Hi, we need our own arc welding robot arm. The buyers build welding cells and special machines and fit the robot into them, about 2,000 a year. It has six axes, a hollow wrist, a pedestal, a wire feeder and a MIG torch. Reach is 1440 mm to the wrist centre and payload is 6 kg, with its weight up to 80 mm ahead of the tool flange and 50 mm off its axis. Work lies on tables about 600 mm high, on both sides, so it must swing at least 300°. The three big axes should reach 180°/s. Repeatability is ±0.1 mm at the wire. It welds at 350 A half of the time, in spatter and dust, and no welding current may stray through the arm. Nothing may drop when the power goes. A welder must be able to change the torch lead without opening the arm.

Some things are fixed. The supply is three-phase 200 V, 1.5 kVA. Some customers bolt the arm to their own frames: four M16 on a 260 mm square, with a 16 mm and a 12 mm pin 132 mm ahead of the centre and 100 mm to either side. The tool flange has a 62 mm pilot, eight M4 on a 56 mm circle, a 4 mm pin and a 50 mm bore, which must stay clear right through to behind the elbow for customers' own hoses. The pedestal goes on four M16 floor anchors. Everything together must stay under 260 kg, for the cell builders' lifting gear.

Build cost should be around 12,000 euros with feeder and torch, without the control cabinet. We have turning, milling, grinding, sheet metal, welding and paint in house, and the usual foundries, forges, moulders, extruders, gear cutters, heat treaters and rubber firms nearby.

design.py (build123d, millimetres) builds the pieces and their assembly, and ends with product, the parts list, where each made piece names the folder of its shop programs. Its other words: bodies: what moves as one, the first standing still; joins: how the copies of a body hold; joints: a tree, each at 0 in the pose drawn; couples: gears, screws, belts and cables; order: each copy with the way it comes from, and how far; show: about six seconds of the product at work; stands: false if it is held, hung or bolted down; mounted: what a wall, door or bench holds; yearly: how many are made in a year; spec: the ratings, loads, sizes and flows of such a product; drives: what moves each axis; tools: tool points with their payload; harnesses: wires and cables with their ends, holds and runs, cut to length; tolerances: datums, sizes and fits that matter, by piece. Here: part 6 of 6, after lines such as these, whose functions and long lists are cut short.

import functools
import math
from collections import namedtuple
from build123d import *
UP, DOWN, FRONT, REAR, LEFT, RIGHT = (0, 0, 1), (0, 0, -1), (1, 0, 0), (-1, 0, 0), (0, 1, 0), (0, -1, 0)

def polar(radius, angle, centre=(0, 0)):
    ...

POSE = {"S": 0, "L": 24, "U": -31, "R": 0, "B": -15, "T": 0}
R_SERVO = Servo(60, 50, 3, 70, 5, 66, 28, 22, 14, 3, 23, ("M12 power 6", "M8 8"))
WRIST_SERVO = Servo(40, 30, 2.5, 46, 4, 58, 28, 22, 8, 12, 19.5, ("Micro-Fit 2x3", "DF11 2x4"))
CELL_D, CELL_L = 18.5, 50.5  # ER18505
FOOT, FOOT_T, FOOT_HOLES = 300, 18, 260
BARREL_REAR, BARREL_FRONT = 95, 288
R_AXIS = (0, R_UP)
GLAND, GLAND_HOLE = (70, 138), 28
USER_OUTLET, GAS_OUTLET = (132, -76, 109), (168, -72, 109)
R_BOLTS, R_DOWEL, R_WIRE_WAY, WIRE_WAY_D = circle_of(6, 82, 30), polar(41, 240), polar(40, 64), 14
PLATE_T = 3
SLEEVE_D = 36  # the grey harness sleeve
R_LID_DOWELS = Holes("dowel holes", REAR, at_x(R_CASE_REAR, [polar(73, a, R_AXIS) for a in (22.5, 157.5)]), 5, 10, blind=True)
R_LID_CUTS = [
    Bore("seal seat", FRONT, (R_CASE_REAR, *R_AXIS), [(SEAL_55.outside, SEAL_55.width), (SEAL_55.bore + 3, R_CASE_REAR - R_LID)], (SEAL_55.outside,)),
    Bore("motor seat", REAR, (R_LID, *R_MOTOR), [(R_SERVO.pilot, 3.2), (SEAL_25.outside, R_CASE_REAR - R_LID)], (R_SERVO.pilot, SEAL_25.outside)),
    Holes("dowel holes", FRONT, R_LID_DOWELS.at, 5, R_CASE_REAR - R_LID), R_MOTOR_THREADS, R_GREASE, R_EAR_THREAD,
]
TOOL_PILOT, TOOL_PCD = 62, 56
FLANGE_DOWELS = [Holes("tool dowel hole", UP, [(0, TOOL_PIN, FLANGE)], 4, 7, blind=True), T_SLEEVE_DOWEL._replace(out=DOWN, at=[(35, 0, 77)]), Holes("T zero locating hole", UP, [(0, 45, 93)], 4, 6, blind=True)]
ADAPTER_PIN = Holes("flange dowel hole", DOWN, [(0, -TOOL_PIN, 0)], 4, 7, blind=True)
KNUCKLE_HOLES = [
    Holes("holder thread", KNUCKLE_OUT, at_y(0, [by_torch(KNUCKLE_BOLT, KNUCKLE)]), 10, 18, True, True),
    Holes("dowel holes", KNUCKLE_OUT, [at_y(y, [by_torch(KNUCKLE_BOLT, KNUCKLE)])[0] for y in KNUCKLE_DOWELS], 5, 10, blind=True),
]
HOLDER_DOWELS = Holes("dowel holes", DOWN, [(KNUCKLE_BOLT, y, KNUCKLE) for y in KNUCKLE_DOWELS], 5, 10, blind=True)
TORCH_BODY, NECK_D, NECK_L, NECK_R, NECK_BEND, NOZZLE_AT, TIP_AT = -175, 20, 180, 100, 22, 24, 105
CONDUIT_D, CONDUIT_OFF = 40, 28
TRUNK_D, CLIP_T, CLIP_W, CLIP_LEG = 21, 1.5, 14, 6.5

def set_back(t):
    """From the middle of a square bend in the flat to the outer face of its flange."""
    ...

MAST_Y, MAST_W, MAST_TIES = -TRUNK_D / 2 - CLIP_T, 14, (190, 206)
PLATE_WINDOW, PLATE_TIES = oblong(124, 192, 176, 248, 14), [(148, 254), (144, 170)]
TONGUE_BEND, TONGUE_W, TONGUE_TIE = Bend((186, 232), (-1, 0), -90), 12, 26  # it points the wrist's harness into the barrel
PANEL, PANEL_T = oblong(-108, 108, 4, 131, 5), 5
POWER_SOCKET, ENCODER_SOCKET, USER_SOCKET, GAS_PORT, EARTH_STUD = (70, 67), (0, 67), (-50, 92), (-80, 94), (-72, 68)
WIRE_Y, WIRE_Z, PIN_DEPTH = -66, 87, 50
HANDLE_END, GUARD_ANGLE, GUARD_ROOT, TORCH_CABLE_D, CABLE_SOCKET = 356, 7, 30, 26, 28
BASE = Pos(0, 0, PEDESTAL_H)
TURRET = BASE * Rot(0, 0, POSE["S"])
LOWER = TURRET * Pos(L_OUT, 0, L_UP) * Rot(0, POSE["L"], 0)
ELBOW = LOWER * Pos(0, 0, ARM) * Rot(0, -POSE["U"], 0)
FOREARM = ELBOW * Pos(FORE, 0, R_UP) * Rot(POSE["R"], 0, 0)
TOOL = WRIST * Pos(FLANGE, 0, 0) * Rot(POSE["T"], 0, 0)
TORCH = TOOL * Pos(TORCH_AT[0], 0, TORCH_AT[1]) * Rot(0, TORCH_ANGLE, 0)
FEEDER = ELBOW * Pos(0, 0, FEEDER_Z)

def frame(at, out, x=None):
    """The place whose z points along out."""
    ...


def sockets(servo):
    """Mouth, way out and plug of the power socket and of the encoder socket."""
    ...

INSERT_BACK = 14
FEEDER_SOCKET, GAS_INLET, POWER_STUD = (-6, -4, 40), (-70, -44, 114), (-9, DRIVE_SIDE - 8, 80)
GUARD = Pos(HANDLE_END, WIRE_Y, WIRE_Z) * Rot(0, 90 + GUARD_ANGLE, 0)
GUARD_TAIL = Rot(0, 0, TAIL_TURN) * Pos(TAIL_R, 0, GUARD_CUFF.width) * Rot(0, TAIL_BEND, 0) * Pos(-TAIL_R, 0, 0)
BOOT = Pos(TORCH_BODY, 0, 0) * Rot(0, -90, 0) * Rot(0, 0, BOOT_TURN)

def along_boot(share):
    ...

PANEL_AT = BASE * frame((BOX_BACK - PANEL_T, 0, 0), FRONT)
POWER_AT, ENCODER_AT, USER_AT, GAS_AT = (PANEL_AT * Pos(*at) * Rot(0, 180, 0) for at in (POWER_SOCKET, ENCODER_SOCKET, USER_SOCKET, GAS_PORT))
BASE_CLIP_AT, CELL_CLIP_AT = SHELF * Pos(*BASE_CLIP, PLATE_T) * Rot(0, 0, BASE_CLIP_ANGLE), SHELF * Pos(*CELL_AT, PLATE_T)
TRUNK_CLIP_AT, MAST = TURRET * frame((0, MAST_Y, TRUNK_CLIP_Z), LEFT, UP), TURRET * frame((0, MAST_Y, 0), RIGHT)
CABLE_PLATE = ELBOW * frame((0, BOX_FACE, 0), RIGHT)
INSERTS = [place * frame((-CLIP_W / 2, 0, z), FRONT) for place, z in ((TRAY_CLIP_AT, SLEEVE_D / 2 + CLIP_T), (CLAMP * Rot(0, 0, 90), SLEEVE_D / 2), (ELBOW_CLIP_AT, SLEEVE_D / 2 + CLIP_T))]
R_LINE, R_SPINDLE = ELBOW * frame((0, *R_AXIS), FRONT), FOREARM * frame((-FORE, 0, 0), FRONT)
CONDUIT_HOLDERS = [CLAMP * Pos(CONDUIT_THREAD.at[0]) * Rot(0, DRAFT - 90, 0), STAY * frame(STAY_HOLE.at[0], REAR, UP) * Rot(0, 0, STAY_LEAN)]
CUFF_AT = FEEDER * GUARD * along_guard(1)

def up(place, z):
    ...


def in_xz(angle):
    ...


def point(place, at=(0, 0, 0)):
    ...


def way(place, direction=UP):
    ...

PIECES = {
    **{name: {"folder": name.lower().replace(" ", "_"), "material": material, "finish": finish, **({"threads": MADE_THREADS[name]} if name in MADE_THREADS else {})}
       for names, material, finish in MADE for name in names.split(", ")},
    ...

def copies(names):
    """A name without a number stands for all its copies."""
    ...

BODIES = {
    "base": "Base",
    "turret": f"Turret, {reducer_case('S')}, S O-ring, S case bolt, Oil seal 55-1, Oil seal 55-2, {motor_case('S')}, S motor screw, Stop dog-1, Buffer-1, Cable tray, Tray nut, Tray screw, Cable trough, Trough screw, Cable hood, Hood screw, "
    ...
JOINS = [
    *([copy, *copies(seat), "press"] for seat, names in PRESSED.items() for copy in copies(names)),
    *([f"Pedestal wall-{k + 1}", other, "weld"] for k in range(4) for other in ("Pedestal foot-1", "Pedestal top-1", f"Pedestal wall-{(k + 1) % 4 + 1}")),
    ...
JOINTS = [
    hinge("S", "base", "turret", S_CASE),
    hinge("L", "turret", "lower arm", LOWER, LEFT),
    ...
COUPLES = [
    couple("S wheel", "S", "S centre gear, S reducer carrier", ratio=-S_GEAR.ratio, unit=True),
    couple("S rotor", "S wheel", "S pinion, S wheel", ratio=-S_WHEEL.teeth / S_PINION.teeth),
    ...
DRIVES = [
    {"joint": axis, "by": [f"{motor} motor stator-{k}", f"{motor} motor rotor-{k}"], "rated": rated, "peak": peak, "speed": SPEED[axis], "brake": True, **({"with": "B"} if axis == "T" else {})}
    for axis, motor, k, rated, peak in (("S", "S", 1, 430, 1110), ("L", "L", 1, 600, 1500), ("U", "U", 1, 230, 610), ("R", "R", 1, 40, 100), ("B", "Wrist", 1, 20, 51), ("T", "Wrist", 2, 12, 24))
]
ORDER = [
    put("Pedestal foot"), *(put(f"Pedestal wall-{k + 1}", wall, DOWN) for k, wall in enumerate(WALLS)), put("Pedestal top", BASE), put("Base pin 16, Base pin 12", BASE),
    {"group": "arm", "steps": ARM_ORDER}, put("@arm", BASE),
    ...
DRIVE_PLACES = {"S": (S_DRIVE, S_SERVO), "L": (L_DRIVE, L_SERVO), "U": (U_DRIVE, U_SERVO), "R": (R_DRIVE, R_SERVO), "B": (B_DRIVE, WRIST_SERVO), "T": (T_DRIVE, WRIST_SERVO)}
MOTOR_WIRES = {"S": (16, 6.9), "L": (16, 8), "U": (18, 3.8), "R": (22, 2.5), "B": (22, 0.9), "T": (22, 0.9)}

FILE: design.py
ENCODER_CORES = [("5V", "red", 0.15), ("0V", "black", 0.15), ("DATA+", "blue", 0.02), ("DATA-", "violet", 0.02), ("BAT", "orange", 0.001), ("GND", "brown", 0.001), ("SCREEN", "screen", 0)]
POWER_POLES = {"S": (1, 2, 3, 7, 8, 9), "L": (4, 5, 6, 10, 11, 12), **{axis: range(6 * n + 1, 6 * n + 7) for n, axis in enumerate("URBT", 2)}}  # 1 to 6 bear 40 A


def end(copy, by, place, at=(0, 0, 0), out=UP, **more):
    return {"on": copy, "by": by, "at": point(place, at), "out": way(place, out), **more}


def hold(place, at, along, **how):
    return {"at": point(place, at), "along": way(place, along), **how}


def clip_hold(copy, place, d):
    return hold(place, (0, 0, d / 2 + CLIP_T), FRONT, by=copy)


def led(place, *points):
    return [point(place, at) for at in points]


def motor_ends(axes):
    for axis in axes:
        place, servo = DRIVE_PLACES[axis]
        parts = [f"Wrist motor encoder-{axes.index(axis) + 1}"] * 2 if servo is WRIST_SERVO else [f"{axis} motor stator-1", f"{axis} motor encoder-1"]
        angled = {"exit": way(place)} if servo is R_SERVO else {}
        for use, part, (mouth, out, plug) in zip(("power", "encoder"), parts, sockets(servo)):
            yield f"{axis} {use}", end(part, plug, place, mouth, out, row=way(place, LEFT if out == FRONT else FRONT), **angled)


def wrist_plugs(other, out, **more):
    """The two plug pairs under the cable cover, at which the wrist's harness parts from the arm's."""
    for (name, plug), at in zip((("wrist power", "Micro-Fit 2x6"), ("wrist encoder", "DF11 2x7")), WRIST_PLUGS):
        yield name, end("Cable plate-1", plug, CABLE_PLATE, at, out, row=way(CABLE_PLATE), mates=f"{other}.{name}", **more)


def motor_wires(axis, start, poles, finish, first=1):
    gauge, amps = MOTOR_WIRES[axis]
    wires = [("U", gauge, "red", amps), ("V", gauge, "white", amps), ("W", gauge, "blue", amps), ("PE", gauge, "green-yellow", 0), ("BRAKE+", 22, "orange", 0.4), ("BRAKE-", 22, "grey", 0.4)]
    for pin, (pole, (net, size, colour, load)) in enumerate(zip(poles, wires), first):
        yield [net_of(axis, net), f"{start}.{pole}", f"{finish}.{pin}", f"AWG{size} flex {colour}", load]


def net_of(axis, net):
    return net if net in ("PE", "GND") else f"{axis}_{net}"


def encoder_cable(axis, start, n, finish, k=0):
    """Three twisted pairs in a braided screen; it is the cable number n at its start and k at its finish."""
    count = len(ENCODER_CORES)
    cores = [[net_of(axis, net), str(count * n + pin), str(count * k + pin), colour, amps] for pin, (net, colour, amps) in enumerate(ENCODER_CORES, 1)]
    return {"kind": "3x2x0.14 screened robot cable, black", "d": 4, "from": start, "to": finish, "cores": cores}


def arm_wires():
    for n, (axis, poles) in enumerate(POWER_POLES.items()):
        yield from motor_wires(axis, "power", poles, *(("wrist power", 6 * "BT".index(axis) + 1) if axis in "BT" else (f"{axis} power",)))
        signal = (f"signal.{pole}" for pole in range(5 * n + 1, 5 * n + 6))
        for pin, (net, colour, amps) in enumerate(ENCODER_CORES, len(ENCODER_CORES) * n + 1):
            start = {"BAT": f"backup.{2 * n + 1}", "GND": f"backup.{2 * n + 2}"}.get(net) or next(signal)
            yield [net_of(axis, net), start, f"jackets.{pin}", f"AWG26 flex {colour.replace('screen', 'grey')}", amps]
    yield ["PE", "power.PE", "earth.1", "AWG14 flex green-yellow"]
    yield from ([f"USER{pin}", f"user inlet.{pin}", f"user outlet.{pin}", "AWG24 flex white", 0.5] for pin in range(1, 19))


def covered(cover, *via):
    return {"via": list(via), "cover": cover}


BEHIND = (0, 0, -INSERT_BACK)
GREY_SLEEVE = f"grey sleeve {SLEEVE_D - 1}"
WRIST_PLUGS = [(107, 218, 12.6), (118, 218, 12.6)]
BASE_LOOP = [(*polar(r, angle), z) for r, angle, z in ((120, -120, 34), (120, -90, 29), (120, -60, 24), (112, -34, 19), (88, -4, 22), (58, 30, 40), (26, 65, 66), (9, 110, 92), (7, 200, 120))]
ARM_HARNESS = {
    "name": "Arm",
    # It is tied to the mast on the bench, with both seals threaded on. Its tail of bare contacts goes down the cable tube, so no motor plug passes it;
    # the loop is laid through the open foot, the contacts are pushed into the panel's inserts, and the pan shuts the base.
    "after": "@mast",
    "ends": {
        "power": end("Power housing-1", "heavy-duty 43", POWER_AT, BEHIND, DOWN, drawn="Power insert-1", amps=16, mm2=2.5, fitted_in_place=True, after="Shelf screw-1"),
        "signal": end("Bulkhead housing-1", "heavy-duty 42", ENCODER_AT, BEHIND, DOWN, drawn="Contact insert-1", amps=10, fitted_in_place=True, after="Shelf screw-1"),
        "user inlet": end("Connector panel-1", "M23 19", USER_AT, BEHIND, DOWN, drawn="User socket-1", fitted_in_place=True),
        "user outlet": end("Elbow housing-1", "M23 19", ELBOW * frame(USER_OUTLET, DOWN), BEHIND, DOWN, drawn="User socket-2", fitted_in_place=True),
        "gas inlet": end("Gas union-1", "fitting", up(GAS_AT, -6), BEHIND, DOWN, after="Shelf screw-1"),
        "gas outlet": end("Gas union-2", "fitting", up(ELBOW * frame(GAS_OUTLET, DOWN), -6), BEHIND, DOWN),
        "earth": end("Earth screw-1", "ring M5", PANEL_AT, (*EARTH_STUD, PANEL_T), FRONT, row=way(PANEL_AT)),
        "backup": {"board": "Battery board-1", "ref": "J1", "after": "Shelf screw-1"},
        "jackets": hold(BASE, (-200, 14, 54), (0.9, 0.3, -0.3), by="strip"),
        **dict(motor_ends("SLUR")),
        **dict(wrist_plugs("Wrist", RIGHT)),
    },
    "holds": {
        "shelf": clip_hold("Small clip-1", BASE_CLIP_AT, TRUNK_D),
        **{f"mast {k}": hold(TURRET, (0, -CLIP_T, z), UP, tie="Cable mast-1", after="Cable mast-1") for k, z in enumerate(MAST_TIES, 1)},
        "trunk": clip_hold("Small clip-2", TRUNK_CLIP_AT, TRUNK_D),
        **{name: hold(place, (0, 0, CLIP_W / 2), UP, by=f"Clamp insert-{k}") for k, (name, place) in enumerate(zip(("tray", "clamp", "elbow"), INSERTS), 1)},
        **{f"cuff {n}": hold(INSERTS[k], (0, 0, CLIP_W / 2 + off), UP) for n, (k, off) in enumerate(((0, 16), (1, -40), (1, 40), (2, 16)), 1)},  # the ends of the two grey sleeves
        "sill": hold(CABLE_PLATE * Pos(*PLATE_TIES[1]), (0, 7, PLATE_T + 7), FRONT, tie="Cable plate-1"),
        "grommet": hold(ELBOW, (BARREL_REAR - 2, *GLAND), REAR, by="Grommet-1"),
    },

    "runs": [
        ["power", 130, "shelf"], ["signal", 52, "jackets"], ["backup", 90, "jackets"], ["jackets", 61, "shelf"],
        ["user inlet", 170, *led(BASE, (-205, -20, 88), (-184, 24, 66)), "shelf"],
        ["gas inlet", 215, *led(BASE, (-204, -50, 92), (-196, 6, 82), (-180, 32, 58)), "shelf"],
        ["earth", 190, *led(BASE, (-225, -30, 72), (-184, 22, 62)), "shelf"],
        # This loop lies in the cove of the cable pan, takes up S as a twist of its loose wires, and lets the panel out with its board and cell.
        covered(f"sleeve {TRUNK_D}", "shelf", 620, *led(BASE, *BASE_LOOP), "mast 1", 16, "mast 2", 58, "trunk"),
        covered("sleeve", "trunk", 215, *led(TURRET, (5, 15, 315), (26, 55, 325), (28, 98, 292)), "S power"),
        ["trunk", 160, *led(TURRET, (8, 6, 315), (26, 35, 352)), "S encoder"],
        covered("sleeve", "trunk", 325, *led(TURRET, (2, 4, 330), (10, 36, 450), (30, 68, 514)), "L power"),
        ["trunk", 335, *led(TURRET, (4, 12, 330), (20, 100, 425), (34, 168, 472)), "L encoder"],
        covered("grey sleeve", "trunk", 300, *led(TURRET, (-8, -14, 304), (-35, -42, 300), (-62, -72, 252), (-86, -118, 248), (-82, -156, 250)), "tray"),
        ["tray", 16, "cuff 1"], ["cuff 2", 40, "clamp", 40, "cuff 3"], ["cuff 4", 16, "elbow"],
        covered(GREY_SLEEVE, "cuff 1", 590, *led(TURRET, (70, -166, 258), (160, -167, 335), (186, -167, 465), (182, -166, 620)), "cuff 2"),
        covered(GREY_SLEEVE, "cuff 3", 500, *led(LOWER, (-72, -166, 390), (-76, -174, 475), (-60, -174, 570), (-10, -160, 626), (50, -140, 649)), "cuff 4"),
        ["elbow", 184, *led(ELBOW, (132, -130, 200), (142, -98, 205), (134, -78, 170)), "user outlet"],
        ["elbow", 199, *led(ELBOW, (134, -130, 198), (162, -108, 212), (170, -76, 190)), "gas outlet"],
        covered("sleeve", "elbow", 52, "sill", 275, *led(ELBOW, (166, -108, 187), (166, -58, 168), (154, 0, 146), (142, 46, 144), (122, 67, 140)), "grommet"),
        covered("sleeve", "grommet", 125, *led(ELBOW, (52, 70, 134), (46, 71, 112), (66, 72, 94)), "U power"),
        ["grommet", 150, *led(ELBOW, (48, 84, 140), (32, 128, 126)), "U encoder"],
        covered("sleeve", "grommet", 103, "R power"),
        ["grommet", 166, *led(ELBOW, (30, 68, 148), (-15, 64, 148)), "R encoder"],
        ["elbow", 55, "wrist power"], ["elbow", 58, "wrist encoder"],
    ],
    "wires": list(arm_wires()),
    "cables": [
        *(encoder_cable(axis, "jackets", n, f"{axis} encoder") for n, axis in enumerate("SLUR")),
        *(encoder_cable(axis, "jackets", 4 + k, "wrist encoder", k) for k, axis in enumerate("BT")),
        {"kind": "PU hose 6x4", "d": 6, "from": "gas inlet", "to": "gas outlet"},
    ],
}
# Its four turns lie greased between drum and liner, and go from a radius of 43 to 53 with R.
WRIST_COIL = [(182 + 1.8 * k, *polar(48, 90 - 45 * k, R_AXIS)) for k in range(31)]
WRIST_HARNESS = {
    "name": "Wrist",
    "after": "Window grommet-1",  # its bare contacts are drawn from the forearm through the hub and out of the window; turning R winds the coil, so it is changed with the reducer shut
    "ends": {**dict(wrist_plugs("Arm", LEFT, fitted_in_place=True)), **dict(motor_ends("BT"))},
    "holds": {
        "window": hold(CABLE_PLATE * Pos(*PLATE_TIES[0]), (0, -6, PLATE_T + 6), (*polar(1, -15), 0), tie="Cable plate-1"),
        "tongue": hold(CABLE_PLATE * Pos(*TONGUE_BEND.at), (-set_back(PLATE_T) - 5.5, 0, -TONGUE_TIE), DOWN, tie="Cable plate-1"),
        "hub": hold(R_SPINDLE, (*R_WIRE_WAY, 262), UP, by="Hub grommet-1"),
    },
    "runs": [
        ["wrist power", 55, "window"], ["wrist encoder", 48, "window"],
        covered("sleeve", "window", 55, "tongue", 1300, *led(ELBOW, (179, -50, 236), *WRIST_COIL), "hub"),
        covered("tape", "hub", 155, *led(FOREARM, (-345, *R_WIRE_WAY), (-318, 0, 42), (-310, -40, 52)), "B power"),
        ["hub", 162, *led(FOREARM, (-345, *R_WIRE_WAY), (-316, -2, 48), (-310, -40, 66)), "B encoder"],
        covered("tape", "hub", 192, *led(FOREARM, (-345, *R_WIRE_WAY), (-300, 24, 36), (-252, 38, 36), (-241, 46, 54)), "T power"),
        ["hub", 197, *led(FOREARM, (-345, *R_WIRE_WAY), (-300, 32, 36), (-255, 48, 37)), "T encoder"],
    ],
    "wires": [wire for k, axis in enumerate("BT") for wire in motor_wires(axis, "wrist power", range(6 * k + 1, 6 * k + 7), f"{axis} power")],
    "cables": [encoder_cable(axis, "wrist encoder", k, f"{axis} encoder") for k, axis in enumerate("BT")],
}
CELL_LEADS = {
    "name": "Cell",
    "after": "Shelf clip screw-1",
    "ends": {"cell": end("Backup cell-1", "lead", CELL_CLIP_AT, (-CELL_L / 2, 0, CELL_D - 2), REAR), "board": {"board": "Battery board-1", "ref": "J3"}},
    "runs": [["cell", 45, "board"]],
    "wires": [["CELL2", "cell.1", "board.1", "AWG26 red", 0.001], ["GND", "cell.2", "board.2", "AWG26 black", 0.001]],
}
CONDUIT = "conduit 30"
ROUND_THE_PEDESTAL = [[150, 310, 140], [285, 255, 100], [375, 155, 50], [410, 15, 30], [395, -125, 70], [345, -225, 160], [225, -280, 420], [145, -250, 700], [105, -200, 990], [110, -175, 1200]]
UP_THE_ARM = led(LOWER, (-132, -160, 420), (-100, -150, 580)) + led(ELBOW, (-44, -155, 110), (-8, -168, 230))
FEEDER_CORES = [("FEED+", "red", 4), ("FEED-", "black", 4), ("VALVE+", "brown", 0.3), ("VALVE-", "blue", 0.3), ("TACHO+", "white", 0.02), ("TACHO-", "grey", 0.02)]
WELDING_SUPPLY = {
    "name": "Welding supply",
    "ends": {
        "source": {"by": "open", "at": [30, 300, 120], "out": [1, 0.2, 0.45]},  # from behind the pedestal it goes on to the power source
        "current": end("Feed drive-1", "ring M8", FEEDER, POWER_STUD, in_xz(278), row=way(FEEDER, RIGHT), amps=350, mm2=70),
        "gas": end("Feed drive-1", "fitting", FEEDER, GAS_INLET, DOWN),
        "control": end("Feeder case-1", "M17 6", FEEDER, FEEDER_SOCKET, REAR, exit=way(FEEDER, RIGHT)),
    },
    "holds": {name: hold(place, (0, 0, CONDUIT_OFF), LEFT, by=f"Conduit holder-{k}") for k, (name, place) in enumerate(zip(("holder", "stay"), CONDUIT_HOLDERS), 1)},
    "runs": [
        covered(CONDUIT, "source", 2080, *ROUND_THE_PEDESTAL, "holder"),
        # Over the elbow the conduit and the close bundle that leaves it are one soft sleeve of the conduit's size
        covered(f"sleeve {CONDUIT_D - 1}", "holder", 722, *UP_THE_ARM, "stay"),
        ["stay", 113, "current"], ["stay", 218, *led(ELBOW, (-14, -132, 398), (-58, -84, 420)), "gas"], ["stay", 185, "control"],
    ],
    "wires": [["WELD+", "source.1", "current.1", "70 mm2 silicone black", 250]],
    "cables": [
        {"kind": "PU hose 12x8, black", "d": 12, "from": "source", "to": "gas"},
        {"kind": "6x0.75 robot cable, black", "d": 9, "from": "source", "to": "control", "cores": [[net, str(pin + 1), str(pin), colour, amps] for pin, (net, colour, amps) in enumerate(FEEDER_CORES, 1)]},
    ],
}
TORCH_LOOP = [[975, -115, 1180], [970, -210, 1120], [1015, -310, 1135], [1085, -350, 1215], [1145, -300, 1300], [1180, -200, 1345], [1195, -90, 1325]]
TORCH_CABLE = {
    "name": "Torch cable",
    "ends": {"pin": end("Power pin-1", "mould", FEEDER * up(GUARD, GUARD_ROOT - CABLE_SOCKET)), "torch": end("Torch body-1", "mould", TORCH, (TORCH_BODY + CABLE_SOCKET, 0, 0), REAR)},
    "holds": {
        "cuff": hold(CUFF_AT, (0, 0, 3), UP, by="Guard cuff-1"),
        "tail": hold(CUFF_AT * GUARD_TAIL, (0, 0, -3), UP, by="Guard cuff-1"),
        "boot": hold(TORCH * BOOT * along_boot(1), (0, 0, -3), DOWN, by="Torch boot-1"),
    },
    "runs": [covered(f"sleeve {TORCH_CABLE_D - 1}", "pin", 187, "cuff", 69, "tail", 930, *TORCH_LOOP, "boot", 69, "torch")],
    # A coaxial lead that bears 285 A in free air: its strands lie round the core tube, which carries the wire's liner and the gas; here they lie side by side in its jacket
    "wires": [["WELD+", "pin.1", "torch.1", "50 mm2 silicone black", 250]],
    "cables": [{"kind": "PA hose 12x8, black", "d": 12, "from": "pin", "to": "torch"}],
}
AIR_BLAST = {  # the torch comes with this line for blowing out its nozzle; it is not connected
    "name": "Air blast line",
    "ends": {"pin": end("Power pin-1", "lead", FEEDER, (275, WIRE_Y, WIRE_Z + 22), (0.8, -0.36, 0.48)), "tip": {"by": "open", "body": "elbow", "at": point(FEEDER, (400, -170, -11)), "out": way(FEEDER, (0, 0.6, 0.8))}},
    "holds": {"sleeve": hold(FEEDER, (400, -152, 13), (0, -0.6, -0.8))},  # the thicker tip begins here
    "runs": [["pin", 210, *led(FEEDER, (322, -94, 118), (368, -115, 88), (396, -136, 44)), "sleeve"], covered("white sleeve 8", "sleeve", 30, "tip")],
    "cables": [{"kind": "PU hose 6x4, white", "d": 6, "from": "pin", "to": "tip"}],
}

SHOW = [(1, -2, 2.2, -19.1, 14.8, 37.2, 13.4), (2, 8, 2.5, -20.1, 16.2, 40.3, 15.7), (1, 25, -14, 8, 20, -15, 106), (1.2, -40, -14, 14, -20, -15, -106), (0.8, 0, 0, 0, 0, 0, 0)]


def close_holes(holes, position):
    return {"features": [{"at": point(frame(at, holes.out), (0, 0, -holes.depth / 2)), "size": "H7", "position": position} for at in holes.at]}


TOLERANCES = {
    "R gear case": close_holes(R_LID_DOWELS, 0.02),
    "R gear lid": close_holes(R_LID_CUTS[2], 0.02),
    "Tool flange": close_holes(FLANGE_DOWELS[0], 0.02),
    "Torch adapter": close_holes(ADAPTER_PIN, 0.02),
    "Mount arm": close_holes(KNUCKLE_HOLES[1], 0.02),
    "Torch holder": close_holes(HOLDER_DOWELS, 0.02),
}

product = {
    "name": "Six-axis arc welding robot, 1440 mm reach",
    "yearly": 2000,
    "pieces": PIECES,
    "bodies": {body: copies(names) for body, names in BODIES.items()},
    "joins": JOINS,
    "joints": JOINTS,
    "couples": COUPLES,
    "drives": DRIVES,
    "tools": [{"on": "Tool flange-1", "at": point(TOOL), "payload_kg": 6}],
    "order": ORDER,
    "harnesses": [CELL_LEADS, ARM_HARNESS, WRIST_HARNESS, WELDING_SUPPLY, TORCH_CABLE, AIR_BLAST],
    "show": [{"move": dict(zip(POSE, angles)), "seconds": seconds, "steady": k == 1} for k, (seconds, *angles) in enumerate(SHOW)],
    "tolerances": TOLERANCES,
    "stands": False,
    "mounted": ["Pedestal foot-1"],  # by the site's four M16 floor anchors
    "spec": {"grams": 223000, "volts": 200, "watts": 1500, "mates": [["Tool flange-1", f"PCD {TOOL_PCD}"], ["Base-1", f"holes {FOOT_HOLES}"]]},
}
